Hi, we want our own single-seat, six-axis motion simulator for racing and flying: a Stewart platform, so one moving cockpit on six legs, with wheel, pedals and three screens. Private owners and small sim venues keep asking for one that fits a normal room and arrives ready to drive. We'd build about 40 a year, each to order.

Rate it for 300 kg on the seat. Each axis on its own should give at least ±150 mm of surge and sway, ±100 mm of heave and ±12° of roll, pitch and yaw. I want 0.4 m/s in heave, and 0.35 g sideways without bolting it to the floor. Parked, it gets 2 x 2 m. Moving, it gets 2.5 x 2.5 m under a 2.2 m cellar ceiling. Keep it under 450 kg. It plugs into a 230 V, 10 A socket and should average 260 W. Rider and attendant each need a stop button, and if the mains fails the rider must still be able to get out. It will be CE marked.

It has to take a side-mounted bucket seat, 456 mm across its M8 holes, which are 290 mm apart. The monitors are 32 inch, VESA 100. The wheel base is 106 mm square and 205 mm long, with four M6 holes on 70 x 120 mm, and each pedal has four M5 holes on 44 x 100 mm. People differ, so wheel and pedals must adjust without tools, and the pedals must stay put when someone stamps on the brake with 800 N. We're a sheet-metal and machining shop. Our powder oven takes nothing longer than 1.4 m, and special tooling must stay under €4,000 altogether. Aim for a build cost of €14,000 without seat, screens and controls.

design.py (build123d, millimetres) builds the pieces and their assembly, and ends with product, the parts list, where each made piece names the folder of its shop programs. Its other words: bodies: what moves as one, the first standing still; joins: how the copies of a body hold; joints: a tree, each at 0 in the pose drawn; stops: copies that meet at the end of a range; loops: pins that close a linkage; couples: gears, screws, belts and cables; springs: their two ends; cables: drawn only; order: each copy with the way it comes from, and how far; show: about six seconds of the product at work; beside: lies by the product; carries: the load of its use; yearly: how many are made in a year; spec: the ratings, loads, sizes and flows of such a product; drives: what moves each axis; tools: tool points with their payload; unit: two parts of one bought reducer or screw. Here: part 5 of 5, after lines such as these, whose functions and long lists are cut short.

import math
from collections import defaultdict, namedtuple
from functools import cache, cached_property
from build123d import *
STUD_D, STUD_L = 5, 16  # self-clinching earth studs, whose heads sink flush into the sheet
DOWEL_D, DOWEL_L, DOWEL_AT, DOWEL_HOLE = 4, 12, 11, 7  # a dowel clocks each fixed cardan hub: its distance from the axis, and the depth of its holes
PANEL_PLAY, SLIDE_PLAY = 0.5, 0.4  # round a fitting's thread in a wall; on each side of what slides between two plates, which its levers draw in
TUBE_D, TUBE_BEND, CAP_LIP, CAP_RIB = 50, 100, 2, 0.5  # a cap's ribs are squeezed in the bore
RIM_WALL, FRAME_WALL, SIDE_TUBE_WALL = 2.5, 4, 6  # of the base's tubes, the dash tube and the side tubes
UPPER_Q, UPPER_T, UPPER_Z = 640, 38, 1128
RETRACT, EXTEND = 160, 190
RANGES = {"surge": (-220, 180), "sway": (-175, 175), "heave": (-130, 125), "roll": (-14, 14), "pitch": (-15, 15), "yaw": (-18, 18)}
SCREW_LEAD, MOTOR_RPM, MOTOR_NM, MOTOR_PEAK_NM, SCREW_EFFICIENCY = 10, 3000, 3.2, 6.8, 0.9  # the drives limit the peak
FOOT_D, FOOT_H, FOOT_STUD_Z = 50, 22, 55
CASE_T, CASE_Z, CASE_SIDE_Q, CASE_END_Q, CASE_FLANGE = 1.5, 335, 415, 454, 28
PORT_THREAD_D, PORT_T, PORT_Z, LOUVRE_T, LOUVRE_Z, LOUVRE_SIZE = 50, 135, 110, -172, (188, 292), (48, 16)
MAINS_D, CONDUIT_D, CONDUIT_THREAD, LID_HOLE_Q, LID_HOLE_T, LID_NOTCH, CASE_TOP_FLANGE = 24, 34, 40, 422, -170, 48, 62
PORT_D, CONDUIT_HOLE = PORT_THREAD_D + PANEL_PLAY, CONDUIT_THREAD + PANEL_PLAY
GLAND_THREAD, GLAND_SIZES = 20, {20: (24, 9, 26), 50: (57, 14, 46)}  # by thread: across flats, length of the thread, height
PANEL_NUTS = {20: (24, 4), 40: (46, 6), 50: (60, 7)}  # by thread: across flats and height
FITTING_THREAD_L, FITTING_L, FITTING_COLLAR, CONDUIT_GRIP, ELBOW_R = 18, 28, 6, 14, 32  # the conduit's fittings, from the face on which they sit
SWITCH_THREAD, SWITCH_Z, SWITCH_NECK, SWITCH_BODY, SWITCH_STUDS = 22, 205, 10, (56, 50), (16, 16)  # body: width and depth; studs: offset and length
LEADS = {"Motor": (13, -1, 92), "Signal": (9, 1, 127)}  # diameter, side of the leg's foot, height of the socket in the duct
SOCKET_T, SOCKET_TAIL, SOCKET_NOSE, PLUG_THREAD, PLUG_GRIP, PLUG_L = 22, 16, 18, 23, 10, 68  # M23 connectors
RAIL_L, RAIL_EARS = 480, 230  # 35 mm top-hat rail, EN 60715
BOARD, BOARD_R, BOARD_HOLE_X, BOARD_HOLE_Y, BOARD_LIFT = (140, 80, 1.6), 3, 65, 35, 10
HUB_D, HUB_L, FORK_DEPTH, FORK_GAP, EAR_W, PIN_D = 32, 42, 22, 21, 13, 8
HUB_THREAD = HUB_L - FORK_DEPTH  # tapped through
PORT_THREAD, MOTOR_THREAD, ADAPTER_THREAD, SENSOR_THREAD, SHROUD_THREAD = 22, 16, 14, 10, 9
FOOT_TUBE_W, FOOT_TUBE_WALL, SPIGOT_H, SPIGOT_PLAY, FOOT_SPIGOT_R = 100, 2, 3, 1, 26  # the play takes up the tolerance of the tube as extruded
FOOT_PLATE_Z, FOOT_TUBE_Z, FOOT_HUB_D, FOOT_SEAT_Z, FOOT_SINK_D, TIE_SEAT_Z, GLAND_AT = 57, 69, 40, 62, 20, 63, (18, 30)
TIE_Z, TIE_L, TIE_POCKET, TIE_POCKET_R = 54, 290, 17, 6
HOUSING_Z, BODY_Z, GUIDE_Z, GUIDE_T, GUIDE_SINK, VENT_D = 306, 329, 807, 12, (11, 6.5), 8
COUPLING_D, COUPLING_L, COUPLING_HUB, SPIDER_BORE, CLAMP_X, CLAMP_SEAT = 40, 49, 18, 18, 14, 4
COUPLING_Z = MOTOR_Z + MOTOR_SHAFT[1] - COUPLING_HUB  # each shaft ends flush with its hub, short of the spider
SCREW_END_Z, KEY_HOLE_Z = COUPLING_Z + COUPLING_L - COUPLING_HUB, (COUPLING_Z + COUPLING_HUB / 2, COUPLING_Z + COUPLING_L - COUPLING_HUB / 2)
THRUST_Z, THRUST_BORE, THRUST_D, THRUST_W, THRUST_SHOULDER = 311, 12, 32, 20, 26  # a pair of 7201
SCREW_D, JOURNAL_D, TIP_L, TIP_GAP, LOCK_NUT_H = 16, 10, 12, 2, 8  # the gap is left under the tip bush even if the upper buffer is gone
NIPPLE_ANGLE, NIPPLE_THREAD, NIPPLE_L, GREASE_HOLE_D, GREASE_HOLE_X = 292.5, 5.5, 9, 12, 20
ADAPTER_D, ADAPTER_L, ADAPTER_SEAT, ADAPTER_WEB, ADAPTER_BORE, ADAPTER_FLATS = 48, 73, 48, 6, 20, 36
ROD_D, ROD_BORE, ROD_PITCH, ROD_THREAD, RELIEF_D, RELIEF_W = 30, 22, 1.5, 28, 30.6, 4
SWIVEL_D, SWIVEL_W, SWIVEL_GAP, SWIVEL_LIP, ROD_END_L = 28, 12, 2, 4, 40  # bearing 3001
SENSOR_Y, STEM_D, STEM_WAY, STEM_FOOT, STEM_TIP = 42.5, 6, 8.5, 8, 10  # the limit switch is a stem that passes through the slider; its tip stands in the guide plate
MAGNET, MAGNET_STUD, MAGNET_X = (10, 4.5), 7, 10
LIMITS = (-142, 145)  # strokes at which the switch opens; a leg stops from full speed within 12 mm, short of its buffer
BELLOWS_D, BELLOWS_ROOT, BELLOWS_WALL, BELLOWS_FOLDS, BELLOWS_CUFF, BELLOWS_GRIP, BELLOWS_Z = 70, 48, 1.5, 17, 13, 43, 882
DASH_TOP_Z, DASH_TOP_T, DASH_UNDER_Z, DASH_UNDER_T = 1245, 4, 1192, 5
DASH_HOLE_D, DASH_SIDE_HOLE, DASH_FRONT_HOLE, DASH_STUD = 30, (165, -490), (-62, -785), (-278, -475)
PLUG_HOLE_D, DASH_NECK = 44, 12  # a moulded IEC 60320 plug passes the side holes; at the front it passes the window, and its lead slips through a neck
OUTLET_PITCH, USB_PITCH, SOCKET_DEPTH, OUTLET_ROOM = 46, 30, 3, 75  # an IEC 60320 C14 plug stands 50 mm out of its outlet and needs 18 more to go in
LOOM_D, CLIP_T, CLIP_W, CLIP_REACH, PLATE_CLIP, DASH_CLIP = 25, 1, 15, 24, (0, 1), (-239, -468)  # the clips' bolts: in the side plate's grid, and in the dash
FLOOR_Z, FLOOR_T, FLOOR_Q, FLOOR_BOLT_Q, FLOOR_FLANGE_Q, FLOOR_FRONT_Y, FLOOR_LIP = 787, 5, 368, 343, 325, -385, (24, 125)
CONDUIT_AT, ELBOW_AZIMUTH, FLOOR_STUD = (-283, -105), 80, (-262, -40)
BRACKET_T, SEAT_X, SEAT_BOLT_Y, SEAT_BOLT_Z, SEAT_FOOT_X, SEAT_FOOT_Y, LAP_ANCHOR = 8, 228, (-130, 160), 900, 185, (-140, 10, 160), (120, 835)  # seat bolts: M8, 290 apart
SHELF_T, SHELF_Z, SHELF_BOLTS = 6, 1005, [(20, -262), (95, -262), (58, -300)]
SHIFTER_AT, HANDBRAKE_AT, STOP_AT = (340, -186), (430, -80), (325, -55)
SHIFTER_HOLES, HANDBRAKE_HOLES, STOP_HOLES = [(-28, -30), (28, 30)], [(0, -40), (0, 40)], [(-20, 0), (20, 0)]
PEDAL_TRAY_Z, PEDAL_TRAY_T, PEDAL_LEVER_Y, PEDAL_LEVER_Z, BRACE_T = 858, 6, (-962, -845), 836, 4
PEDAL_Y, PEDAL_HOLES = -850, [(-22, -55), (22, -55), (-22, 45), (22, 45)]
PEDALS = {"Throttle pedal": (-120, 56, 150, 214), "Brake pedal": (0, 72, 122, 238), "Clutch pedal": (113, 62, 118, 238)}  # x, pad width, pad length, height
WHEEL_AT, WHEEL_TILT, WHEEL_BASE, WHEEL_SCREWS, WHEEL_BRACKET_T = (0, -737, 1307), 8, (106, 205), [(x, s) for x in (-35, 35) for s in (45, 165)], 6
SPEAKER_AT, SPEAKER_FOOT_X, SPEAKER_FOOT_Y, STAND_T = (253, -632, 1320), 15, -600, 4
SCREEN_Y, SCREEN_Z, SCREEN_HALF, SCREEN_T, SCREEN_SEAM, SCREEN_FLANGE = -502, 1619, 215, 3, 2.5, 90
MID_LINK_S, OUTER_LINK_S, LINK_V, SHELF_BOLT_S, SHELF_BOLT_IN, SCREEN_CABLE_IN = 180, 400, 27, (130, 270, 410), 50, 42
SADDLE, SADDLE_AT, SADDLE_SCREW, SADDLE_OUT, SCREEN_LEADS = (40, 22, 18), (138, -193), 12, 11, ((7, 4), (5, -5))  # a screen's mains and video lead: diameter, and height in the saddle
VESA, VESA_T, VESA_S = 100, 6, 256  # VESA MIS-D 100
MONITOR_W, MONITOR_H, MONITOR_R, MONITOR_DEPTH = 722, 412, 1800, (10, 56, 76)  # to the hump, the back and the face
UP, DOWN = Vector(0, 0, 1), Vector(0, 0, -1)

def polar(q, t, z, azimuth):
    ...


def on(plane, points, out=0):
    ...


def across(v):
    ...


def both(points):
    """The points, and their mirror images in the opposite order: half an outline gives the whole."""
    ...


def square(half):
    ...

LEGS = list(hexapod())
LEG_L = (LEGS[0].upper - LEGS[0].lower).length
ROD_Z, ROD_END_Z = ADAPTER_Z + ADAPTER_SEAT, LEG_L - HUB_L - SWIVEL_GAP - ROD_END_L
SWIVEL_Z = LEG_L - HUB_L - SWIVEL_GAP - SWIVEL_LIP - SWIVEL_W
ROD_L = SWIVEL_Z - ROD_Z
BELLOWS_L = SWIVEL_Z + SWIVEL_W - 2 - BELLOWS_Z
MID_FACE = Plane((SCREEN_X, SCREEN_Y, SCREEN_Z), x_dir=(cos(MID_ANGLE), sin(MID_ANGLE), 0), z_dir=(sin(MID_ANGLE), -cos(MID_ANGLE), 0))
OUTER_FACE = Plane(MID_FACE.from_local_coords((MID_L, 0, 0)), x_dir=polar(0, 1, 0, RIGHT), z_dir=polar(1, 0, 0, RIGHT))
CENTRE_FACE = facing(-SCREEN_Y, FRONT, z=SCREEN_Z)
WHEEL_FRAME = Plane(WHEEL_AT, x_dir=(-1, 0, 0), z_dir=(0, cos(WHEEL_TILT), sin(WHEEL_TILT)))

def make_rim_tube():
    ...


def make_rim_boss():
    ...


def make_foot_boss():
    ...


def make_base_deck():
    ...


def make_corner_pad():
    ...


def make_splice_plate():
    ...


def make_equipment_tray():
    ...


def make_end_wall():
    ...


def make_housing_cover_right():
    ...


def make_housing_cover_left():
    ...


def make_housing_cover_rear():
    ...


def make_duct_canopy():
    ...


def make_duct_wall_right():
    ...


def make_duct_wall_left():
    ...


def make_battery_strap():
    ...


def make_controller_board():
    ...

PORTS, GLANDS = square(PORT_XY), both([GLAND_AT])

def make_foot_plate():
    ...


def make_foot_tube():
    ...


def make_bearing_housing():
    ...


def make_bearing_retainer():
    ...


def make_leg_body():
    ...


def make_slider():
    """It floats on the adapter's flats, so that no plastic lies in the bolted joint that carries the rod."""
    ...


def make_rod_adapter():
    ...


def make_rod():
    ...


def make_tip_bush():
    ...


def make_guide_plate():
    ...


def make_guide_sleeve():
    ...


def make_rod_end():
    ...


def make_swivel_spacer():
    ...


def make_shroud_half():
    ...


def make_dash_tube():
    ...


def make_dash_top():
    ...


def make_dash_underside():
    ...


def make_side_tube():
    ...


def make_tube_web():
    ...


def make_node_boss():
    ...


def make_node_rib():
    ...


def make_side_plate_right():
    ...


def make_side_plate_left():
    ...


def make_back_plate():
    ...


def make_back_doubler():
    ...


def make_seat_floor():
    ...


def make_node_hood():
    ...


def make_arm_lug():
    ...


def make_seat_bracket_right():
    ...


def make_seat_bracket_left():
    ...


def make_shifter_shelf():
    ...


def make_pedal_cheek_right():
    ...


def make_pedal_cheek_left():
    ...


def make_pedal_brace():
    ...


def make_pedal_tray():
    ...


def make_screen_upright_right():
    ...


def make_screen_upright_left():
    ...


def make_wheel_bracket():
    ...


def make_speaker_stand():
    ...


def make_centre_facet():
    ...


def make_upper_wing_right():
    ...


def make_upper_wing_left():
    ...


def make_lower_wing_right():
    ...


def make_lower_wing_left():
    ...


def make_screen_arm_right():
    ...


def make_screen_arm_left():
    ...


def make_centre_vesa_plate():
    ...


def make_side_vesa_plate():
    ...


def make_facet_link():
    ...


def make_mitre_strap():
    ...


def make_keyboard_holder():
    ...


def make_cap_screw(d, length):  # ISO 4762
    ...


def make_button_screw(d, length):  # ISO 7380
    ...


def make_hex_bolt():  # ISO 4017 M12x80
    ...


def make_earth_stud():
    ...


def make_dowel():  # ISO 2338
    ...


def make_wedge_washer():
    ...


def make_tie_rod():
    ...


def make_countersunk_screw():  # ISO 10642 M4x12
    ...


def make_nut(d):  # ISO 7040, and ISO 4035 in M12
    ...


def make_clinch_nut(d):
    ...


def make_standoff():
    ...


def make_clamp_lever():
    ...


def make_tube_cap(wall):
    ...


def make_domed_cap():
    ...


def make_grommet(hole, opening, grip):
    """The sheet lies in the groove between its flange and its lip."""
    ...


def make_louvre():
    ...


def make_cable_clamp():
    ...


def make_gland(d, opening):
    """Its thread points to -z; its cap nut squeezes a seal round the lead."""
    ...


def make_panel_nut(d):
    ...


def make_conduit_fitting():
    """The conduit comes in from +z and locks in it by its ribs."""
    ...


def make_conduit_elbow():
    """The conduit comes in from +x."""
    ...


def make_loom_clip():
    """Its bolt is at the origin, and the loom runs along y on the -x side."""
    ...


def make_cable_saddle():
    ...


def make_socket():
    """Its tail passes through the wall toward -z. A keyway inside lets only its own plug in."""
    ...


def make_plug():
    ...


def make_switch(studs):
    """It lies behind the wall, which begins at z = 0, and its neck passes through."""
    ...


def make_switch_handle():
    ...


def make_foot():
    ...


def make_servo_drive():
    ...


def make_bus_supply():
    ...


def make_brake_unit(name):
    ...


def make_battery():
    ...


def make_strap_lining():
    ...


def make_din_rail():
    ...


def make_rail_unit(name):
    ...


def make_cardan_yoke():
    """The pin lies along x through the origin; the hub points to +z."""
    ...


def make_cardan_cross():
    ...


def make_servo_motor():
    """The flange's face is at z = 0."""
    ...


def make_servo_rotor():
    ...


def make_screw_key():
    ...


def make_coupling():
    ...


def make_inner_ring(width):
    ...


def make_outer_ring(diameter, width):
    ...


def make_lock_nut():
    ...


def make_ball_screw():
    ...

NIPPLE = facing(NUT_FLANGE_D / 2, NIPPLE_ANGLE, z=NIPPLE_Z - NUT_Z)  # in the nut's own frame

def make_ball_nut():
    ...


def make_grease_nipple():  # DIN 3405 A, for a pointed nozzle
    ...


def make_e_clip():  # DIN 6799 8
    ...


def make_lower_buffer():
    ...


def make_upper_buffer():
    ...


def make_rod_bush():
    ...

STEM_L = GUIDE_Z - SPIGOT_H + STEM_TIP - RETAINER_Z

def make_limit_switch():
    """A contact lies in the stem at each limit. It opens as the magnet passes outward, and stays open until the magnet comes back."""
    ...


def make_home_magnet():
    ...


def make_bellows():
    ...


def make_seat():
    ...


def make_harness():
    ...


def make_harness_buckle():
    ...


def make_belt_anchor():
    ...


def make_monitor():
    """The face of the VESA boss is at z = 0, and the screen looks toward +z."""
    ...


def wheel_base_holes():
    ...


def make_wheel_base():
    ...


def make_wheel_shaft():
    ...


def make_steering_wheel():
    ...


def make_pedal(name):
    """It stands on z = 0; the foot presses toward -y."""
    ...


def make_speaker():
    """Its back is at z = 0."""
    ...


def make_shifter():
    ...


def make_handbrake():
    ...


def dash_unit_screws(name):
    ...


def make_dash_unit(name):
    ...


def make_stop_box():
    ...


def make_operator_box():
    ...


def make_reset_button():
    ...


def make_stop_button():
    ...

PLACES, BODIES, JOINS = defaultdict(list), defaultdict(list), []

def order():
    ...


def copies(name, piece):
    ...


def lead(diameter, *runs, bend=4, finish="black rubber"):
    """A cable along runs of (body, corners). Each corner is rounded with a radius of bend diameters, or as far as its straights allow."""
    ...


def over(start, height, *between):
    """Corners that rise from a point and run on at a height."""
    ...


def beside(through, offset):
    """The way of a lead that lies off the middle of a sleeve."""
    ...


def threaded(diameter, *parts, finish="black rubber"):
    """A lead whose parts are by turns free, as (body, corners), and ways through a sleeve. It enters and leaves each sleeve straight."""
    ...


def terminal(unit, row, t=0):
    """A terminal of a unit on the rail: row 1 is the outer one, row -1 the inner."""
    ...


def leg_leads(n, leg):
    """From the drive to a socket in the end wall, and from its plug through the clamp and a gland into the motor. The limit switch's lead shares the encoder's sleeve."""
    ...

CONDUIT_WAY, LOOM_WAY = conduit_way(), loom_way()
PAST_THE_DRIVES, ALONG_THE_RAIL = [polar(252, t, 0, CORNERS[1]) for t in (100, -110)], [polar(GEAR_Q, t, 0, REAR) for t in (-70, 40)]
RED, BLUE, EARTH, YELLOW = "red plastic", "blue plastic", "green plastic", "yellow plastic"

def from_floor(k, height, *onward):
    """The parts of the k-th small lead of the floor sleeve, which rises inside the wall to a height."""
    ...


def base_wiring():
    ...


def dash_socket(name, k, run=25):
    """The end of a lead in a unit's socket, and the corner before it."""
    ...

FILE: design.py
def cockpit_wiring():
    top, (side_x, side_y), (front_x, front_y) = "platform", DASH_SIDE_HOLE, DASH_FRONT_HOLE
    low, lane = DASH_UNDER_Z + DASH_UNDER_T + 12, -592  # the leads lie on the dash's underside, and cross it between the units, clear of the mains plugs
    yield {"d": CONDUIT_D, "finish": "black plastic", "through": CONDUIT_WAY[1:-3]}
    yield {"d": LOOM_D, "finish": "black fabric", "through": LOOM_WAY}

    def aloft(k, *onward, loom=True):
        """The parts of the k-th lead of the conduit: the mains lead lies in the middle of eight others."""
        return beside(CONDUIT_WAY + LOOM_WAY[1:] * loom, polar(8 * bool(k), 0, 0, 45 * k)), (top, list(onward))

    def from_rail(unit, row, t, height):
        return "base", over(terminal(unit, row, t), height, *PAST_THE_DRIVES)

    def up_through(x, y, z):
        return [(x, y, low), (x, y, z)]

    def side_screen(hand, k):
        """From the hole at the side of the dash through the lower flange and the saddle."""
        (_, v), x, deep = SCREEN_LEADS[k], side_x + 7 * k - 3, 40 + 12 * k
        way = [*up_through(x, side_y, 1290), *[CENTRE_FACE.from_local_coords((x, v, -SCREEN_CABLE_IN)) for v in (-260, -176)],
               *on(MID_FACE, [(SADDLE_AT[0] + s, SADDLE_AT[1] + v) for s in (-70, 45)], -SCREEN_T - SADDLE_OUT),
               *on(OUTER_FACE, [(0, -180)], -deep), *on(OUTER_FACE, [(70 + 25 * k, v) for v in (-180, -140)], -deep - 4)]
        return [Vector(p) if hand > 0 else across(Vector(p)) for p in way]

    def centre_screen(k):
        way = [(front_x - 4, 6 * k - 104, 90), (10 * k - 25, 6 * k - 104, 40), (10 * k - 25, 6 * k - 104, -SCREEN_T - VESA_T - MONITOR_DEPTH[0])]
        return [*up_through(front_x - 5, front_y + 8 * k - 4, 1440), *map(CENTRE_FACE.from_local_coords, way)]

    def wheel_base(k):
        """A loop leaves room for every setting."""
        socket_at, behind = (WHEEL_FRAME.from_local_coords((30 - 20 * k, -32, z)) for z in (-6, -34))
        return [*up_through(front_x + 4, front_y + 8 * k - 4, 1345), (socket_at.X + 14, front_y - 48, 1345), (socket_at.X + 14, front_y - 48, behind.Z - 4), behind, socket_at]

    yield threaded(8, from_rail("Mains filter", -1, -10, 244), *aloft(0, *dash_socket("Power strip", 0)[::-1]))
    yield threaded(7, from_rail("Bus terminals", 1, 12, 252), *aloft(1, (-185, lane, low), (front_x + 4, lane, low), *wheel_base(0)))
    yield threaded(4, *from_floor(3, 263), *aloft(2, *dash_socket("USB hub", 0)[::-1]))
    videos = [(-side_x - 4, lane, low), *side_screen(-1, 1)], [(front_x - 5, lane - 6, low), *centre_screen(1)], [(side_x + 4, lane - 12, low), *side_screen(1, 1)]
    for k, way in enumerate(videos):
        yield threaded(5, *from_floor(k, 258), *aloft(3 + k, *way))
    x, y = DASH_STUD
    yield threaded(4, from_rail("Mains filter", 1, -12, 258), *aloft(6, (x, y - 45, low + 18), (x, y, low + 18), (x, y, DASH_UNDER_Z + STUD_L)), finish=EARTH)
    yield threaded(4, from_rail("Mains filter", 1, -18, 263), *aloft(7, *over(Vector(*FLOOR_STUD, FLOOR_Z - FLOOR_T + STUD_L), FLOOR_Z + 42)[::-1], loom=False), finish=EARTH)
    x, y = STOP_AT
    yield threaded(5, from_rail("Safety relay", 1, -7, 268), *aloft(8, (-300, 20, 850), (-x, y + 75, 960), (-x, y + 75, SHELF_Z + 26), (-x, y + 31, SHELF_Z + 26), loom=False), finish=YELLOW)

    for hand, outlet in ((-1, 1), (1, 4)):
        start, corner = dash_socket("Power strip", outlet, OUTLET_ROOM)
        yield lead(7, (top, [start, corner, (hand * (side_x - 3), corner.Y, low), *side_screen(hand, 0)]))
    yield lead(7, (top, [*dash_socket("Power strip", 2, OUTLET_ROOM), (front_x - 5, front_y + 60, low), *centre_screen(0)]))
    start, corner = dash_socket("Amplifier", 0)
    yield lead(7, (top, [dash_socket("Power strip", 3)[0], (dash_socket("Power strip", 3)[0].X, corner.Y, corner.Z), start]))
    yield lead(4, (top, dash_socket("USB hub", 6) + dash_socket("Amplifier", 1)[::-1]))
    start, corner = dash_socket("USB hub", 7, 17)
    yield lead(4, (top, [start, corner, *wheel_base(1)]))
    x, y, z = SPEAKER_AT
    for hand, k, round_the_units in ((1, 2, []), (-1, 3, both([Vector(side_x + 6, lane - 12, low)]))):
        way = [(side_x + 6, side_y - 40, low), *up_through(side_x + 3, side_y - 8, DASH_TOP_Z + 18), (side_x + 20, y - 26, DASH_TOP_Z + 18), (x - 36, y - 26, z - 8), (x - 36, y, z - 8)]
        yield lead(4, (top, [*dash_socket("Amplifier", k), *round_the_units, *[(hand * px, py, pz) for px, py, pz in way]]))
    for k, (x, y) in enumerate(((SHIFTER_AT[0], SHIFTER_AT[1] - 58), (HANDBRAKE_AT[0], HANDBRAKE_AT[1] - 52))):
        start, corner = dash_socket("USB hub", 1 + k, 52 + 6 * k)
        yield lead(4, (top, [(-x, y, SHELF_Z + 30), (-x, y - 40, SHELF_Z + 30), (35 * k - x, -290, 1125), (corner.X, -390, low + 20), (corner.X, lane - 30, low + 20), corner, start]))
    first, *others = [Vector(x, PEDAL_Y - 10, PEDAL_TRAY_Z + 3) for x, *_ in PEDALS.values()]
    foot, (start, corner), under = Vector(30, 0, 0), dash_socket("USB hub", 3), DASH_UNDER_Z - 20
    yield lead(4, (top, [start, corner, (corner.X, front_y, low), *up_through(front_x - 8, front_y, under), (-186, front_y - 10, under), (-186, first.Y, 900), (-186, first.Y, first.Z), first - foot]))
    for start, end in zip((first, *others), others):
        yield lead(4, (top, [start + foot, end - foot]))


# ---------------------------------------------------------------- the product
STEEL, SHEET_STEEL, BAR_STEEL, SHEET_ALU, BAR_ALU, EXTRUDED = "mild steel S235", "steel DC01", "steel C45", "aluminium 5052-H32", "aluminium 6061-T6", "aluminium 6063-T6"
SILVER, BLACK, ANODISED = "#b4b7bb paint", "#1b1c1e paint", "#17181a aluminium"
MADE = {
    (STEEL, SILVER): ["Rim tube", "Rim boss", "Foot boss", "Base deck", "Corner pad", "Splice plate", "Side tube", "Back plate", "Back doubler", "Tube web", "Rear node boss",
                      "Rear node rib"],
    (STEEL, "zinc steel"): ["Equipment tray", "Battery strap"],
    (STEEL, BLACK): ["Side plate right", "Side plate left", "Arm lug", "Node boss", "Node rib", "Dash tube", "Dash top", "Dash underside", "Centre VESA plate", "Side VESA plate",
                     "Facet link", "Mitre strap", "Shifter shelf"],
    (SHEET_STEEL, SILVER): ["End wall", "Housing cover right", "Housing cover left", "Housing cover rear", "Duct canopy", "Duct wall right", "Duct wall left"],
    ("hardened shaft steel", "chrome"): ["Rod"],
    (BAR_STEEL, "zinc steel"): ["Bearing retainer", "Rod end", "Swivel spacer"],
    (BAR_ALU, ANODISED): ["Foot plate", "Bearing housing", "Rod adapter", "Guide plate", "Guide sleeve"],
    (EXTRUDED, ANODISED): ["Foot tube", "Leg body"],
    (SHEET_ALU, SILVER): ["Shroud half", "Seat floor"],
    (SHEET_ALU, BLACK): ["Node hood", "Seat bracket right", "Seat bracket left", "Pedal cheek right", "Pedal cheek left", "Pedal brace", "Pedal tray",
                         "Screen upright right", "Screen upright left", "Wheel bracket", "Speaker stand", "Centre facet", "Upper wing right", "Upper wing left",
                         "Lower wing right", "Lower wing left", "Screen arm right", "Screen arm left", "Keyboard holder"],
    ("acetal (POM)", "white plastic"): ["Slider", "Tip bush"],
    ("FR4", "green plastic"): ["Controller board"]}
PITCH, FINE = {3: 0.5, 4: 0.7, 5: 0.8, 6: 1, 8: 1.25, 12: 1.75}, 1.5  # the fine pitch is that of glands and panel fittings


def thread(d, start, way, length, male=False, pitch=None):
    return {"male": male, "d": d, "pitch": pitch or PITCH[d], "from": Vector(start), "to": Vector(start) + Vector(way) * length}


def tapped(d, points, depth):
    """Holes up into a unit's underside."""
    return [thread(d, (x, y, 0), UP, depth) for x, y in points]


def bought(name, material, finish, grams, *threads):
    return {"bought": name, "material": material, "finish": finish, "grams": grams, **({"threads": list(threads)} if threads else {})}


def pieces():
    table = {name: {"folder": name.lower().replace(" ", "_"), "material": material, "finish": finish} for (material, finish), names in MADE.items() for name in names}
    for part in ("boss", "rib"):  # the same pieces, coated with the cradle
        table[f"Rear node {part}"]["folder"] = table[f"Node {part}"]["folder"]
    table["Rod"]["threads"] = [thread(ROD_D, (0, 0, z), way, ROD_THREAD, True, ROD_PITCH) for z, way in ((0, UP), (ROD_L, DOWN))]
    table["Rod adapter"]["threads"] = [thread(ROD_D, (0, 0, ADAPTER_L), DOWN, ADAPTER_L - ADAPTER_SEAT, pitch=ROD_PITCH)]
    table["Rod end"]["threads"] = [thread(ROD_D, (0, 0, 0), UP, SWIVEL_Z - ROD_END_Z, pitch=ROD_PITCH)]
    table["Foot plate"]["threads"] = [thread(GLAND_THREAD, (x, y, FOOT_PLATE_Z), UP, FOOT_TUBE_Z + SPIGOT_H - FOOT_PLATE_Z, pitch=FINE) for x, y in GLANDS]
    table["Leg body"]["threads"] = [thread(6, (x, y, z), way, PORT_THREAD) for x, y in PORTS for z, way in ((0, UP), (GUIDE_Z - BODY_Z, DOWN))]
    standards = {"Cap screw": "ISO4762", "Button screw": "ISO7380", "Nylon patch screw": "ISO7380", "Nylon patch cap screw": "ISO4762", "Countersunk screw": "ISO10642",
                 "Hex bolt": "ISO4017", "Nut": "ISO7040", "Clinch nut": "CLINCH"}
    finishes = {"Cap screw": "blackened steel", "Nylon patch cap screw": "blackened steel", "Hex bolt": "zinc steel", "Clinch nut": "zinc steel"}  # cap screws are of class 12.9, hex bolts of 10.9
    for name in PLACES:
        kind, _, size = name.rpartition(" ")
        if kind in standards:
            table[name] = {"bought": f"{standards[kind]} {size}", "finish": finishes.get(kind, "stainless steel")}
    motor = "brushless servo motor 80 mm 1000 W 48 V 3000 rpm, 3.2 N m rated at 28 A, with 24 V holding brake 4 N m and multi-turn absolute encoder, flying leads"
    screw, cardan = "ball screw 1610, rolled, ends machined, with flange nut and wipers", "wide-angle cardan joint 32 mm, 90 degrees, hardened pins in greased plain bearings, hubs tapped M12, with a dowel hole"
    thrust, swivel = "angular contact bearings 7201 2RS, matched pair 12 x 32 x 20", "double-row angular contact bearing 3001 2RS 12 x 28 x 12"
    wheel, stop = "direct-drive servo motor wheel base 48 V 400 W 20 N m with absolute encoder", "emergency stop button, latching, two NC contacts 24 V, in its box"
    harness = "four-point harness, 48 mm webbing, with rotary buckle and bolt-in anchor plates"
    operator = "control box 24 V with a latching emergency stop button, two NC contacts, and a reset button"
    switches = {"Main switch": "three-pole rotary main switch 250 V 20 A, lockable, one-hole mounting", "Battery isolator": "battery isolator 60 V 275 A, lockable, one-hole mounting"}
    connectors = {"Motor": "M23 power %s, keyed, 30 A lasting and 60 A peak, with earth and brake pins", "Signal": "M23 signal %s, keyed, 17 pins, 24 V"}
    black, rubber = "black plastic", "black rubber"

    def fitting(d, length):
        return thread(d, (0, 0, 0), DOWN, length, True, FINE)

    for name, words in switches.items():
        table[name] = bought(words, "PA6", black, 170, thread(SWITCH_THREAD, (0, 0, SWITCH_NECK), DOWN, SWITCH_NECK, True, FINE))
        table[name + " handle"] = bought(words, "PA6", "red plastic", 35, thread(SWITCH_THREAD, (0, 0, 0), UP, SWITCH_NECK, pitch=FINE))
    for name, words in connectors.items():
        table[name + " socket"] = bought(words % "panel socket", "brass", "nickel", 55, fitting(GLAND_THREAD, SOCKET_TAIL), thread(PLUG_THREAD, (0, 0, SOCKET_NOSE), DOWN, SOCKET_NOSE - 4, True, 1))
        table[name + " plug"] = bought(words % "cable plug", "zinc", "nickel", 110, thread(PLUG_THREAD, (0, 0, 0), UP, PLUG_GRIP, pitch=1))
    for d, (flats, height) in PANEL_NUTS.items():
        table[f"Panel nut M{d}"] = bought(f"gland lock nut M{d} x {FINE}", "brass", "nickel", round(flats * height / 12), thread(d, (0, 0, 0), UP, height, pitch=FINE))
    return table | {
        "Foot nut": {"bought": "ISO4035 M12"},
        "Tie rod": {"bought": f"ROD M6x{TIE_L}"},
        "Earth stud": {"bought": f"STUD M{STUD_D}x{STUD_L}"},
        "Clinch nut M8": bought("self-clinching nut M8", "steel", "zinc steel", 4, thread(8, (0, 0, 5.5), DOWN, 6.4)),
        "Screw key": bought("parallel key DIN 6885 A 3 x 3 x 14", "steel", "steel", 1),
        "Tip clip": {"bought": "DIN6799 8"},
        "Dowel": {"bought": f"ISO2338 {DOWEL_D}x{DOWEL_L}"},
        "Wedge lock washer": bought("pair of wedge lock washers M12, large outside diameter", "steel", "zinc steel", 10),
        "Gland": bought("cable gland M20 x 1.5 with strain relief, for leads of 8 to 13 mm", "PA6", black, 10, fitting(GLAND_THREAD, GLAND_SIZES[GLAND_THREAD][1])),
        "Mains gland": bought("cable gland M50 x 1.5 with strain relief and a reducing insert", "PA6", black, 85, fitting(PORT_THREAD_D, GLAND_SIZES[PORT_THREAD_D][1])),
        "Conduit fitting": bought("locking fitting M40 x 1.5 for corrugated conduit 34 mm, with strain relief for its leads", "PA6", black, 40, fitting(CONDUIT_THREAD, FITTING_THREAD_L)),
        "Conduit elbow": bought("locking elbow M40 x 1.5 for corrugated conduit 34 mm, with strain relief for its leads", "PA6", black, 65, fitting(CONDUIT_THREAD, FITTING_THREAD_L)),
        "Foot": bought("levelling foot 50 mm, M12 stud, rubber sole", "steel", "blackened steel", 190, thread(12, (0, 0, FOOT_STUD_Z), DOWN, FOOT_STUD_Z - FOOT_H, True)),
        "Tube cap": bought(f"ribbed push-in plug for tube {TUBE_D} x {RIM_WALL}", "TPE", rubber, 9),
        "Side tube cap": bought(f"ribbed push-in plug for tube {TUBE_D} x {SIDE_TUBE_WALL}", "TPE", rubber, 9),
        "Domed cap": bought(f"ribbed domed plug for tube {TUBE_D} x {FRAME_WALL}", "TPE", rubber, 14),
        "Port plug": bought("blanking grommet 50 mm", "rubber", rubber, 13),
        "Lid plug": bought("blanking grommet 40 mm", "rubber", "#b4b7bb rubber", 8),
        "Switch hole plug": bought("blanking grommet 22 mm", "rubber", "#b4b7bb rubber", 3),
        **{f"Grommet {d}x{t}": bought(f"{kind} grommet {d} mm for {t} mm plate", "rubber", rubber, grams) for kind, d, t, grams in
           (("open", PLUG_HOLE_D, SCREEN_T, 3), ("open", PLUG_HOLE_D, DASH_TOP_T, 3), ("split", DASH_HOLE_D, DASH_TOP_T, 2), ("open", DASH_HOLE_D, DASH_UNDER_T, 2))},
        "Cable clamp": bought("split cable clamp for two 13 mm and two 9 mm leads", "PA6", black, 22),
        "Loom clip": bought("rubber-lined P-clip 25 mm, for an M6 screw", "steel", "zinc steel", 14),
        "Cable saddle": bought("split cable saddle for two leads, with M5 inserts", "PA6", black, 16, *tapped(5, both([(SADDLE_SCREW, 0)]), 6.5)),
        "Louvre": bought("snap-in vent with filter 48 x 16", "PA6", black, 9),
        "Battery": bought("high-rate AGM battery 12 V 26 Ah, 390 A for 5 s", "ABS", "dark grey plastic", 8300),
        "Strap lining": bought("self-adhesive sponge rubber tape 40 x 4, squeezed to 3", "foam", rubber, 30),
        "Servo drive": bought("servo drive 48 V, 30 A rated, 60 A peak, separate 24 V 0.25 A logic supply input, CANopen, STO, quick-stop and limit inputs, NC fault contact, brake output", "aluminium", "dark grey paint", 900),
        "Bus supply": bought("supply and charger 100-240 V AC to 54 V DC, 1000 W, with fan, settable current limit and mains-fail contact", "aluminium", "aluminium", 1950),
        "Brake chopper": bought("brake chopper for a 48 V bus, on at 57 V, 100 A", "aluminium", "aluminium", 380),
        "Brake resistor": bought("aluminium-clad braking resistor 0.6 ohm 300 W, 5 kW for 1 s, with NC thermostat 150 C", "aluminium", "aluminium", 620),
        "DIN rail": bought(f"top-hat rail 35 x 7.5, EN 60715, {RAIL_L} long", "steel", "zinc steel", 160),
        "Mains filter": bought("mains filter 250 V 10 A for DIN rail, with earth terminal bar", "PA6", "grey plastic", 300),
        "Breaker": bought("two-pole circuit breaker with residual current trip 230 V C10 30 mA", "PA6", "white plastic", 220),
        "Control supply": bought("DIN rail converter 48 V DC to 24 V DC 5 A, with input fuse and remote switch input", "PA6", "grey plastic", 420),
        "Battery guard": bought("undervoltage relay 48 V DC for DIN rail, opens after 30 s below 46 V, draws 2 mA", "PA6", "grey plastic", 70),
        "Safety relay": bought("two-channel safety relay 24 V with monitored reset and delayed contacts", "PA6", "yellow plastic", 190),
        "Enable relay": bought("force-guided relay for DIN rail, coil 24 V 480 ohm, two NO contacts 6 A", "PA6", "grey plastic", 110),
        "Contactor": bought("DC contactor 80 V 250 A, 24 V coil with suppressor, with timed precharge relay and 10 ohm resistor", "PA6", "dark grey plastic", 640),
        "Battery fuse": bought("fuse holder 80 V with a 200 A fuse for the batteries and a 25 A fuse for the charger", "PA6", "white plastic", 220),
        "Bus terminals": bought("fused distribution block 80 V 250 A, six slow ways of 40 A, one of 25 A gG and one of 10 A, with negative bar", "PA6", "grey plastic", 520),
        "Standoff": bought("hexagon standoff M3 x 10, male and female", "brass", "brass", 2, thread(3, (0, 0, 0), DOWN, 6, True), thread(3, (0, 0, BOARD_LIFT), DOWN, 7)),
        "Servo motor": bought(motor, "aluminium", BLACK, 2400),
        "Servo rotor": bought(motor, "steel", "steel", 950),
        "Coupling": bought("jaw coupling 40 mm, clamping hubs 19 and 10 with keyways, 17 N m", "aluminium", "aluminium", 135, *[thread(4, (CLAMP_X, 0.6, z - COUPLING_Z), (0, 1, 0), 11) for z in KEY_HOLE_Z]),
        "Ball screw": bought(screw, "steel", "steel", 740, thread(THRUST_BORE, (0, 0, THRUST_Z - LOCK_NUT_H - 1), UP, LOCK_NUT_H + 2, True, 1)),
        "Ball nut": bought(screw, "steel", "steel", 245, thread(6, NIPPLE.origin, -NIPPLE.z_dir, NIPPLE_THREAD + 1.5)),
        "Grease nipple": bought("funnel grease nipple M6, DIN 3405", "steel", "zinc steel", 3, thread(6, (0, 0, 0), DOWN, NIPPLE_THREAD, True)),
        "Lock nut": bought("shaft lock nut M12 x 1 with locking insert", "steel", "blackened steel", 13, thread(THRUST_BORE, (0, 0, 0), UP, LOCK_NUT_H, pitch=1)),
        "Thrust bearing inner": bought(thrust, "steel", "steel", 28),
        "Thrust bearing outer": bought(thrust, "steel", "steel", 48),
        "Swivel bearing inner": bought(swivel, "steel", "steel", 13),
        "Swivel bearing outer": bought(swivel, "steel", "steel", 20),
        "Cardan frame yoke": bought(cardan, "steel", "nickel", 135, thread(12, (0, 0, HUB_L), DOWN, HUB_THREAD)),
        "Cardan leg yoke": bought(cardan, "steel", "nickel", 135, thread(12, (0, 0, HUB_L), DOWN, HUB_THREAD)),
        "Cardan cross": bought(cardan, "steel", "nickel", 32),
        "Rod bush": bought("polymer plain bush 30 x 34 x 40, bore D11 when pressed in", "acetal (POM)", "yellow plastic", 12),
        "Lower buffer": bought("polyurethane buffer ring 18 x 36 with a bonded steel face", "TPU", "yellow rubber", 19),
        "Upper buffer": bought("polyurethane buffer ring 32 x 50", "TPU", "yellow rubber", 14),
        "Limit switch": bought(f"two-point magnetic limit switch 24 V, stem {STEM_D} x {STEM_L} with M5 foot, bistable NC reed contacts {LIMITS[1] - LIMITS[0]} mm apart", "stainless steel", "stainless steel", 45,
                               thread(5, (0, 0, 0), DOWN, STEM_FOOT, True)),
        "Home magnet": bought("pot magnet 10 x 4.5 with M3 stud", "steel", "nickel", 3, thread(3, (0, 0, 0), UP, MAGNET_STUD, True)),
        "Bellows": bought("rod bellows 44 x 70, vented, with an ear clamp on each cuff", "rubber NBR", rubber, 150),
        "Seat": bought("bucket seat, side mounted, M8 inserts 290 apart", "fabric", "black fabric", 9500,
                       *[thread(8, (hand * SEAT_X, y, SEAT_BOLT_Z), (-hand, 0, 0), 18) for hand in (1, -1) for y in SEAT_BOLT_Y]),
        "Harness": bought(harness, "fabric", "#3a3c40 fabric", 300),
        "Harness buckle": bought(harness, "aluminium", "#55585c paint", 420),
        "Belt anchor": bought(harness, "steel", "zinc steel", 75),
        "Monitor": bought("32 inch curved monitor 230 V 60 W, VESA 100", "ABS", black, 5400, *tapped(4, square(VESA / 2), 10)),
        "Wheel base": bought(wheel, "aluminium", BLACK, 6200, *[thread(6, at, (0, -1, 0), 12) for at in wheel_base_holes()]),
        "Wheel shaft": bought(wheel, "aluminium", BLACK, 2400),
        "Steering wheel": bought("steering wheel 330 mm with shift paddles and quick-release clamp, wireless", "aluminium", rubber, 1800),
        **{name: bought(f"{name.lower()} with load cell, 5 V", "stainless steel", "stainless steel", 1350, *tapped(5, PEDAL_HOLES, 5)) for name in PEDALS},
        "Speaker": bought("satellite speaker 8 ohm 65 W", "ABS", black, 900, *tapped(6, [(0, -5)], 12)),
        "Shifter": bought("gear shifter, USB 5 V", "aluminium", BLACK, 2400, *tapped(6, SHIFTER_HOLES, 12)),
        "Handbrake": bought("handbrake lever with load cell, USB 5 V", "aluminium", BLACK, 800, *tapped(6, HANDBRAKE_HOLES, 12)),
        "Stop button box": bought(stop, "PC", black, 130, *tapped(6, STOP_HOLES, 12)),
        "Stop button": bought(stop, "PC", "red plastic", 25),
        "Operator box": bought(operator, "PC", "yellow plastic", 210),
        "Operator stop button": bought(operator, "PC", "red plastic", 25),
        "Reset button": bought(operator, "PC", "blue plastic", 20),
        "USB hub": bought("seven-port USB hub 5 V in a metal case", "aluminium", BLACK, 260, *tapped(5, dash_unit_screws("USB hub"), 10)),
        "Amplifier": bought("stereo amplifier with USB input 230 V 2 x 30 W", "aluminium", BLACK, 520, *tapped(5, dash_unit_screws("Amplifier"), 10)),
        "Power strip": bought("power strip 250 V 10 A with four locking IEC outlets", "aluminium", BLACK, 340, *tapped(5, dash_unit_screws("Power strip"), 10)),
        "Clamp lever": bought("adjustable clamp lever M8 x 20", "zinc", BLACK, 65, thread(8, (0, 0, 0), DOWN, 20, True))}


def hinge(name, parent, child, at, axis, **more):
    return {"name": name, "type": "hinge", "on": parent, "moves": child, "at": at, "axis": axis, **more}


def leg_joints(n, leg):
    def along(z):
        return leg.lower + leg.way * z

    yield hinge(f"foot pin {n}", "base", f"lower cross {n}", leg.lower, leg.frame.x_dir)
    yield hinge(f"foot cross pin {n}", f"lower cross {n}", f"leg body {n}", leg.lower, leg.frame.y_dir)
    yield hinge(f"screw {n}", f"leg body {n}", f"screw {n}", along(THRUST_Z + THRUST_W / 2), leg.way)
    yield {"name": f"leg {n}", "type": "slide", "on": f"leg body {n}", "moves": f"rod {n}", "at": along(GUIDE_Z), "axis": leg.way, "range": [-RETRACT, EXTEND]}
    yield hinge(f"swivel {n}", f"rod {n}", f"swivel {n}", along(SWIVEL_Z + SWIVEL_W / 2), leg.way)
    yield hinge(f"head cross pin {n}", f"swivel {n}", f"upper cross {n}", leg.upper, leg.node_pin.cross(leg.way))


def pose(seconds, steer=0, **asked):
    """The strokes that put the platform in a pose, about the centre of the upper joints. Shares of the ranges that add up to more than one are scaled back."""
    excess = max(1, sum(value / RANGES[axis][value > 0] for axis, value in asked.items()))
    surge, sway, heave, roll, pitch, yaw = (asked.get(axis, 0) / excess for axis in RANGES)
    centre = UP * UPPER_Z
    place = Pos(centre + Vector(sway, -surge, heave)) * Rot(pitch, roll, yaw) * Pos(-centre)
    strokes = {f"leg {n}": round(((place * Pos(leg.upper)).position - leg.lower).length - LEG_L, 1) for n, leg in enumerate(LEGS, 1)}
    return {"move": strokes | {"steering": steer}, "seconds": seconds}


if __name__ == "__main__":
    assembly = Compound(children=[
        *copies("Rim tube", make_rim_tube()),  # Rim tube
        *copies("Rim boss", make_rim_boss()),  # Rim boss
        *copies("Dowel", make_dowel()),  # Dowel
        *copies("Base deck", make_base_deck()),  # Base deck
        *copies("Corner pad", make_corner_pad()),  # Corner pad
        *copies("Foot boss", make_foot_boss()),  # Foot boss
        *copies("Tube cap", make_tube_cap(RIM_WALL)),  # Tube cap
        *copies("Foot", make_foot()),  # Foot
        *copies("Foot nut", make_nut(12)),  # Foot nut
        *copies("Splice plate", make_splice_plate()),  # Splice plate
        *copies("Equipment tray", make_equipment_tray()),  # Equipment tray
        *copies("Earth stud", make_earth_stud()),  # Earth stud
        *copies("Battery", make_battery()),  # Battery
        *copies("Battery strap", make_battery_strap()),  # Battery strap
        *copies("Strap lining", make_strap_lining()),  # Strap lining
        *copies("Servo drive", make_servo_drive()),  # Servo drive
        *copies("Bus supply", make_bus_supply()),  # Bus supply
        *copies("Brake chopper", make_brake_unit("Brake chopper")),  # Brake chopper
        *copies("Brake resistor", make_brake_unit("Brake resistor")),  # Brake resistor
        *copies("DIN rail", make_din_rail()),  # DIN rail
        *copies("Breaker", make_rail_unit("Breaker")),  # Breaker
        *copies("Mains filter", make_rail_unit("Mains filter")),  # Mains filter
        *copies("Control supply", make_rail_unit("Control supply")),  # Control supply
        *copies("Battery guard", make_rail_unit("Battery guard")),  # Battery guard
        *copies("Safety relay", make_rail_unit("Safety relay")),  # Safety relay
        *copies("Enable relay", make_rail_unit("Enable relay")),  # Enable relay
        *copies("Contactor", make_rail_unit("Contactor")),  # Contactor
        *copies("Battery fuse", make_rail_unit("Battery fuse")),  # Battery fuse
        *copies("Bus terminals", make_rail_unit("Bus terminals")),  # Bus terminals
        *copies("Standoff", make_standoff()),  # Standoff
        *copies("Controller board", make_controller_board()),  # Controller board
        *copies("End wall", make_end_wall()),  # End wall
        *copies("Port plug", make_grommet(PORT_D, 0, CASE_T)),  # Port plug
        *copies("Switch hole plug", make_grommet(SWITCH_THREAD + PANEL_PLAY, 0, CASE_T)),  # Switch hole plug
        *copies("Motor socket", make_socket()),  # Motor socket
        *copies("Signal socket", make_socket()),  # Signal socket
        *copies("Motor plug", make_plug()),  # Motor plug
        *copies("Signal plug", make_plug()),  # Signal plug
        *copies("Main switch", make_switch(False)),  # Main switch
        *copies("Main switch handle", make_switch_handle()),  # Main switch handle
        *copies("Battery isolator", make_switch(True)),  # Battery isolator
        *copies("Battery isolator handle", make_switch_handle()),  # Battery isolator handle
        *copies("Mains gland", make_gland(PORT_THREAD_D, MAINS_D)),  # Mains gland
        *copies("Conduit fitting", make_conduit_fitting()),  # Conduit fitting
        *copies("Panel nut M20", make_panel_nut(20)),  # Panel nut M20
        *copies("Panel nut M40", make_panel_nut(40)),  # Panel nut M40
        *copies("Panel nut M50", make_panel_nut(50)),  # Panel nut M50
        *copies("Louvre", make_louvre()),  # Louvre
        *copies("Cable clamp", make_cable_clamp()),  # Cable clamp
        *copies("Lid plug", make_grommet(CONDUIT_HOLE, 0, CASE_T)),  # Lid plug
        *copies("Housing cover right", make_housing_cover_right()),  # Housing cover right
        *copies("Housing cover left", make_housing_cover_left()),  # Housing cover left
        *copies("Housing cover rear", make_housing_cover_rear()),  # Housing cover rear
        *copies("Duct canopy", make_duct_canopy()),  # Duct canopy
        *copies("Duct wall right", make_duct_wall_right()),  # Duct wall right
        *copies("Duct wall left", make_duct_wall_left()),  # Duct wall left
        *copies("Ball screw", make_ball_screw()),  # Ball screw
        *copies("Ball nut", make_ball_nut()),  # Ball nut
        *copies("Grease nipple", make_grease_nipple()),  # Grease nipple
        *copies("Slider", make_slider()),  # Slider
        *copies("Home magnet", make_home_magnet()),  # Home magnet
        *copies("Rod adapter", make_rod_adapter()),  # Rod adapter
        *copies("Lower buffer", make_lower_buffer()),  # Lower buffer
        *copies("Bearing retainer", make_bearing_retainer()),  # Bearing retainer
        *copies("Thrust bearing inner", make_inner_ring(THRUST_W)),  # Thrust bearing inner
        *copies("Thrust bearing outer", make_outer_ring(THRUST_D, THRUST_W)),  # Thrust bearing outer
        *copies("Lock nut", make_lock_nut()),  # Lock nut
        *copies("Screw key", make_screw_key()),  # Screw key
        *copies("Tip bush", make_tip_bush()),  # Tip bush
        *copies("Tip clip", make_e_clip()),  # Tip clip
        *copies("Rod", make_rod()),  # Rod
        *copies("Bearing housing", make_bearing_housing()),  # Bearing housing
        *copies("Limit switch", make_limit_switch()),  # Limit switch
        *copies("Coupling", make_coupling()),  # Coupling
        *copies("Servo motor", make_servo_motor()),  # Servo motor
        *copies("Servo rotor", make_servo_rotor()),  # Servo rotor
        *copies("Leg body", make_leg_body()),  # Leg body
        *copies("Tie rod", make_tie_rod()),  # Tie rod
        *copies("Foot tube", make_foot_tube()),  # Foot tube
        *copies("Foot plate", make_foot_plate()),  # Foot plate
        *copies("Gland", make_gland(GLAND_THREAD, LEADS["Motor"][0])),  # Gland
        *copies("Cardan leg yoke", make_cardan_yoke()),  # Cardan leg yoke
        *copies("Cardan cross", make_cardan_cross()),  # Cardan cross
        *copies("Cardan frame yoke", make_cardan_yoke()),  # Cardan frame yoke
        *copies("Guide sleeve", make_guide_sleeve()),  # Guide sleeve
        *copies("Rod bush", make_rod_bush()),  # Rod bush
        *copies("Guide plate", make_guide_plate()),  # Guide plate
        *copies("Upper buffer", make_upper_buffer()),  # Upper buffer
        *copies("Bellows", make_bellows()),  # Bellows
        *copies("Rod end", make_rod_end()),  # Rod end
        *copies("Swivel bearing outer", make_outer_ring(SWIVEL_D, SWIVEL_W)),  # Swivel bearing outer
        *copies("Swivel bearing inner", make_inner_ring(SWIVEL_W)),  # Swivel bearing inner
        *copies("Swivel spacer", make_swivel_spacer()),  # Swivel spacer
        *copies("Shroud half", make_shroud_half()),  # Shroud half
        *copies("Wedge lock washer", make_wedge_washer()),  # Wedge lock washer
        *copies("Back plate", make_back_plate()),  # Back plate
        *copies("Rear node boss", make_node_boss()),  # Rear node boss
        *copies("Rear node rib", make_node_rib()),  # Rear node rib

        *copies("Back doubler", make_back_doubler()),  # Back doubler
        *copies("Side tube", make_side_tube()),  # Side tube
        *copies("Side tube cap", make_tube_cap(SIDE_TUBE_WALL)),  # Side tube cap
        *copies("Tube web", make_tube_web()),  # Tube web
        *copies("Seat floor", make_seat_floor()),  # Seat floor
        *copies("Conduit elbow", make_conduit_elbow()),  # Conduit elbow
        *copies("Side plate right", make_side_plate_right()),  # Side plate right
        *copies("Node boss", make_node_boss()),  # Node boss
        *copies("Node rib", make_node_rib()),  # Node rib
        *copies("Arm lug", make_arm_lug()),  # Arm lug
        *copies("Side plate left", make_side_plate_left()),  # Side plate left
        *copies("Dash tube", make_dash_tube()),  # Dash tube
        *copies("Dash underside", make_dash_underside()),  # Dash underside
        *copies("Dash top", make_dash_top()),  # Dash top
        *copies("Domed cap", make_domed_cap()),  # Domed cap
        *copies("Grommet 44x4", make_grommet(PLUG_HOLE_D, PLUG_HOLE_D - 4, DASH_TOP_T)),  # Grommet 44x4
        *copies("Grommet 30x4", make_grommet(DASH_HOLE_D, DASH_HOLE_D - 4, DASH_TOP_T)),  # Grommet 30x4
        *copies("Grommet 30x5", make_grommet(DASH_HOLE_D, DASH_HOLE_D - 4, DASH_UNDER_T)),  # Grommet 30x5
        *copies("Pedal tray", make_pedal_tray()),  # Pedal tray
        *copies("Throttle pedal", make_pedal("Throttle pedal")),  # Throttle pedal
        *copies("Brake pedal", make_pedal("Brake pedal")),  # Brake pedal
        *copies("Clutch pedal", make_pedal("Clutch pedal")),  # Clutch pedal
        *copies("Pedal brace", make_pedal_brace()),  # Pedal brace
        *copies("Pedal cheek right", make_pedal_cheek_right()),  # Pedal cheek right
        *copies("Pedal cheek left", make_pedal_cheek_left()),  # Pedal cheek left
        *copies("Clamp lever", make_clamp_lever()),  # Clamp lever
        *copies("Shifter shelf", make_shifter_shelf()),  # Shifter shelf
        *copies("Shifter", make_shifter()),  # Shifter
        *copies("Handbrake", make_handbrake()),  # Handbrake
        *copies("Stop button box", make_stop_box()),  # Stop button box
        *copies("Stop button", make_stop_button()),  # Stop button
        *copies("Operator box", make_operator_box()),  # Operator box
        *copies("Operator stop button", make_stop_button()),  # Operator stop button
        *copies("Reset button", make_reset_button()),  # Reset button
        *copies("Node hood", make_node_hood()),  # Node hood
        *copies("Seat bracket right", make_seat_bracket_right()),  # Seat bracket right
        *copies("Belt anchor", make_belt_anchor()),  # Belt anchor
        *copies("Seat bracket left", make_seat_bracket_left()),  # Seat bracket left
        *copies("Seat", make_seat()),  # Seat
        *copies("Harness", make_harness()),  # Harness
        *copies("Harness buckle", make_harness_buckle()),  # Harness buckle
        *copies("USB hub", make_dash_unit("USB hub")),  # USB hub
        *copies("Amplifier", make_dash_unit("Amplifier")),  # Amplifier
        *copies("Power strip", make_dash_unit("Power strip")),  # Power strip
        *copies("Loom clip", make_loom_clip()),  # Loom clip
        *copies("Screen upright right", make_screen_upright_right()),  # Screen upright right
        *copies("Speaker stand", make_speaker_stand()),  # Speaker stand
        *copies("Speaker", make_speaker()),  # Speaker
        *copies("Screen upright left", make_screen_upright_left()),  # Screen upright left
        *copies("Wheel base", make_wheel_base()),  # Wheel base
        *copies("Wheel shaft", make_wheel_shaft()),  # Wheel shaft
        *copies("Wheel bracket", make_wheel_bracket()),  # Wheel bracket
        *copies("Centre facet", make_centre_facet()),  # Centre facet
        *copies("Monitor", make_monitor()),  # Monitor
        *copies("Centre VESA plate", make_centre_vesa_plate()),  # Centre VESA plate
        *copies("Grommet 44x3", make_grommet(PLUG_HOLE_D, PLUG_HOLE_D - 4, SCREEN_T)),  # Grommet 44x3
        *copies("Upper wing right", make_upper_wing_right()),  # Upper wing right
        *copies("Lower wing right", make_lower_wing_right()),  # Lower wing right
        *copies("Facet link", make_facet_link()),  # Facet link
        *copies("Mitre strap", make_mitre_strap()),  # Mitre strap
        *copies("Cable saddle", make_cable_saddle()),  # Cable saddle
        *copies("Keyboard holder", make_keyboard_holder()),  # Keyboard holder
        *copies("Screen arm right", make_screen_arm_right()),  # Screen arm right
        *copies("Side VESA plate", make_side_vesa_plate()),  # Side VESA plate
        *copies("Upper wing left", make_upper_wing_left()),  # Upper wing left
        *copies("Lower wing left", make_lower_wing_left()),  # Lower wing left
        *copies("Screen arm left", make_screen_arm_left()),  # Screen arm left
        *copies("Steering wheel", make_steering_wheel()),  # Steering wheel
        *copies("Button screw M5x16", make_button_screw(5, 16)),  # Button screw M5x16
        *copies("Button screw M6x20", make_button_screw(6, 20)),  # Button screw M6x20
        *copies("Button screw M8x25", make_button_screw(8, 25)),  # Button screw M8x25
        *copies("Cap screw M3x6", make_cap_screw(3, 6)),  # Cap screw M3x6
        *copies("Cap screw M4x12", make_cap_screw(4, 12)),  # Cap screw M4x12
        *copies("Cap screw M4x25", make_cap_screw(4, 25)),  # Cap screw M4x25
        *copies("Cap screw M4x30", make_cap_screw(4, 30)),  # Cap screw M4x30
        *copies("Cap screw M5x20", make_cap_screw(5, 20)),  # Cap screw M5x20
        *copies("Cap screw M6x20", make_cap_screw(6, 20)),  # Cap screw M6x20
        *copies("Cap screw M12x35", make_cap_screw(12, 35)),  # Cap screw M12x35
        *copies("Cap screw M12x70", make_cap_screw(12, 70)),  # Cap screw M12x70
        *copies("Clinch nut M5", make_clinch_nut(5)),  # Clinch nut M5
        *copies("Clinch nut M6", make_clinch_nut(6)),  # Clinch nut M6
        *copies("Clinch nut M8", make_clinch_nut(8)),  # Clinch nut M8
        *copies("Countersunk screw M4x12", make_countersunk_screw()),  # Countersunk screw M4x12
        *copies("Hex bolt M12x80", make_hex_bolt()),  # Hex bolt M12x80
        *copies("Nut M5", make_nut(5)),  # Nut M5
        *copies("Nut M6", make_nut(6)),  # Nut M6
        *copies("Nut M8", make_nut(8)),  # Nut M8
        *copies("Nylon patch cap screw M8x16", make_cap_screw(8, 16)),  # Nylon patch cap screw M8x16
        *copies("Nylon patch screw M4x6", make_button_screw(4, 6)),  # Nylon patch screw M4x6
        *copies("Nylon patch screw M4x8", make_button_screw(4, 8)),  # Nylon patch screw M4x8
        *copies("Nylon patch screw M5x8", make_button_screw(5, 8)),  # Nylon patch screw M5x8
        *copies("Nylon patch screw M5x12", make_button_screw(5, 12)),  # Nylon patch screw M5x12
        *copies("Nylon patch screw M6x10", make_button_screw(6, 10)),  # Nylon patch screw M6x10
        *copies("Nylon patch screw M6x12", make_button_screw(6, 12)),  # Nylon patch screw M6x12
        *copies("Nylon patch screw M6x16", make_button_screw(6, 16)),  # Nylon patch screw M6x16
        *copies("Nylon patch screw M8x12", make_button_screw(8, 12)),  # Nylon patch screw M8x12
        *copies("Nylon patch screw M8x16", make_button_screw(8, 16)),  # Nylon patch screw M8x16
        *copies("Nylon patch screw M8x20", make_button_screw(8, 20)),  # Nylon patch screw M8x20
    ])

NUMBERED = list(enumerate(LEGS, 1))
THRUST = 2000 * math.pi * SCREW_EFFICIENCY / SCREW_LEAD  # newtons on the rod for each N m of the motor
product = {
    "name": "6DOF Stewart platform motion simulator",
    "yearly": 40,
    "order": order(),
    "pieces": pieces(),
    "bodies": BODIES,
    "joins": JOINS,
    # The pedals, shifter, handbrake, stop button and buckle move inside themselves, and the wheel and the pedal tray slide in their slots when their levers are undone.
    "joints": [*[joint for n, leg in NUMBERED for joint in leg_joints(n, leg)],
               hinge("head pin 1", "upper cross 1", "platform", LEGS[0].upper, LEGS[0].node_pin),
               hinge("steering", "platform", "wheel", WHEEL_FRAME.from_local_coords((0, 0, WHEEL_BASE[1] - 40)), WHEEL_FRAME.z_dir)],  # direct drive, with no end stop
    # The other five head pins close the loops, each in both ears of its yoke
    "loops": [{"between": [f"upper cross {n}", "platform"], "at": leg.upper + leg.node_pin * ear, "axis": leg.node_pin} for n, leg in NUMBERED[1:] for ear in (-14, 14)],
    "couples": [{"follows": f"screw {n}", "drive": f"leg {n}", "ratio": -360 / SCREW_LEAD, "between": [f"Ball screw-{n}", f"Ball nut-{n}"], "unit": True} for n, _ in NUMBERED],
    "stops": [{"joint": f"leg {n}", "at": at, "between": [f"{part}-{n}", f"{end} buffer-{n}"]} for n, _ in NUMBERED for at, part, end in ((-RETRACT, "Ball nut", "Lower"), (EXTEND, "Rod adapter", "Upper"))],
    "drives": [*[{"joint": f"leg {n}", "by": [f"Servo motor-{n}", f"Servo rotor-{n}"], "rated": round(MOTOR_NM * THRUST), "peak": round(MOTOR_PEAK_NM * THRUST),
                  "speed": MOTOR_RPM * SCREW_LEAD / 60, "brake": True} for n, _ in NUMBERED],
               {"joint": "steering", "by": ["Wheel base-1", "Wheel shaft-1"], "rated": 10, "peak": 20, "speed": 2400}],
    "springs": [{"copy": f"Bellows-{n}", "from": [f"leg body {n}", leg.lower + leg.way * BELLOWS_Z], "to": [f"rod {n}", leg.lower + leg.way * (BELLOWS_Z + BELLOWS_L)]} for n, leg in NUMBERED],
    "tools": [{"on": "Seat-1", "at": [0, 10, 925], "payload_kg": 300}],
    "carries": [{"on": ["Seat-1"], "newtons": 3000}],
    "beside": ["Operator box-1", "Operator stop button-1", "Reset button-1"],
    # Rails
    #   100-240 V AC, 10 A: floor lead, lockable main switch in the end wall, breaker with 30 mA trip, filter; then the bus supply and, through conduit and loom, the power strip.
    #   Earth: from the filter's bar, one lead each to a stud on the tray, on each end wall and, through the conduit, on the seat floor and the dash. Covers are bonded at their masked screw seats.
    #   48 V DC: the bus supply, limited to 7.5 A and fused at 25 A, charges four batteries. These give 150 A with all legs at rated power, and 315 A for a moment with all at peak:
    #     35 mm2 through the 200 A fuse, the lockable isolator in the end wall and the 250 A contactor to the distribution block.
    #     From there 6 mm2 and a slow 40 A fuse to each servo drive (25 A rated, 52 A peak), and 10 A through conduit and loom to the wheel base. Each drive makes its brake supply from the bus.
    #     When the contactor is called, its precharge relay fills the bus through 10 ohm for 0.7 s before the main contacts close. Both are open at rest, and the bus is then dead.
    #     The brake chopper hangs on the drives' side of the contactor. From 57 V it puts up to 95 A into its resistor; the fastest descent with the rated load returns 55 A.
    #     Its 25 A gG fuse bears that for the 0.6 s of a descent, and opens within 10 s on the 85 A of a chopper that has failed short. The resistor's thermostat drops the contactor.
    #   24 V DC, 5 A: the control supply converts it from the batteries, ahead of the contactor, while the main switch's third pole is closed. It feeds safety relay, contactor coil and controller board.
    #     It also feeds the logic of the six drives, 1.5 A in all. So they read their encoders, answer and hold their fault contacts shut while the contactor is open: a dead bus is no fault until they are enabled.
    #     The battery guard's contact lies in series with that pole: when the batteries run low the 24 V goes off, and the contactor with it.
    # Loads and inputs
    #   Servo motor n and its brake: servo drive n (30 A, 60 A peak, brake output); 13 mm lead of 4 x 4 mm2 and a brake pair, with a keyed plug at the end wall, through the duct's clamp and a gland.
    #   Encoder n and limit switch n: servo drive n; their leads share a 9 mm sleeve, gland and keyed plug. At either limit the drive stops by itself, and then moves only back.
    #     The platform parks on the lower limits, and each ride begins by creeping off them, which proves the encoders' offsets.
    #     The drives hang on the controller board's CAN bus, whose leads also pass the logic supply, STO, quick stop and the chain of fault contacts along.
    #   Stop circuit: two channels to the safety relay, each through the rider's button (by the conduit), the operator's (by the floor sleeve) and a contact of the enable relay.
    #     The brake resistor's thermostat lies in the first channel too, and the six drives' fault contacts in the second.
    #     When one opens, the safety relay tells the drives to stop and the controller board that it has; 0.1 s later it opens STO and the contactor, and the brakes fall in.
    #   Enable relay: its coil is fed through two transistors in series on the controller board, one for each processor. Either drops it on a pose out of range,
    #     or when a drive or the other processor has been silent for 10 ms. The operator's reset button arms the safety relay only while both hold it.
    #   Mains-fail contact of the bus supply: an input of drive 5. The controller board then lowers the platform level on the batteries, so that the rider can get out, and drops the enable relay.
    #   Monitors and amplifier: power strip. Each monitor has a video lead from the computer, through floor sleeve, conduit and loom; so has the USB hub, and the controller board has its own.
    #   Wheel base, pedals, shifter, handbrake and amplifier: USB hub. Speakers: amplifier.
    "cables": [*base_wiring(), *[cable for n, leg in NUMBERED for cable in leg_leads(n, leg)], *cockpit_wiring()],
    "show": [pose(0.6, heave=125), pose(0.9, heave=-130), pose(0.7, surge=180), pose(0.9, pitch=15), pose(0.8, sway=175, steer=90), pose(0.9, roll=14, steer=-90),
             pose(0.8, yaw=18, steer=45), pose(0.5)],
    "spec": {"grams": 380000, "size": [1650, 1800, None], "volts": 230, "watts": 260},
}
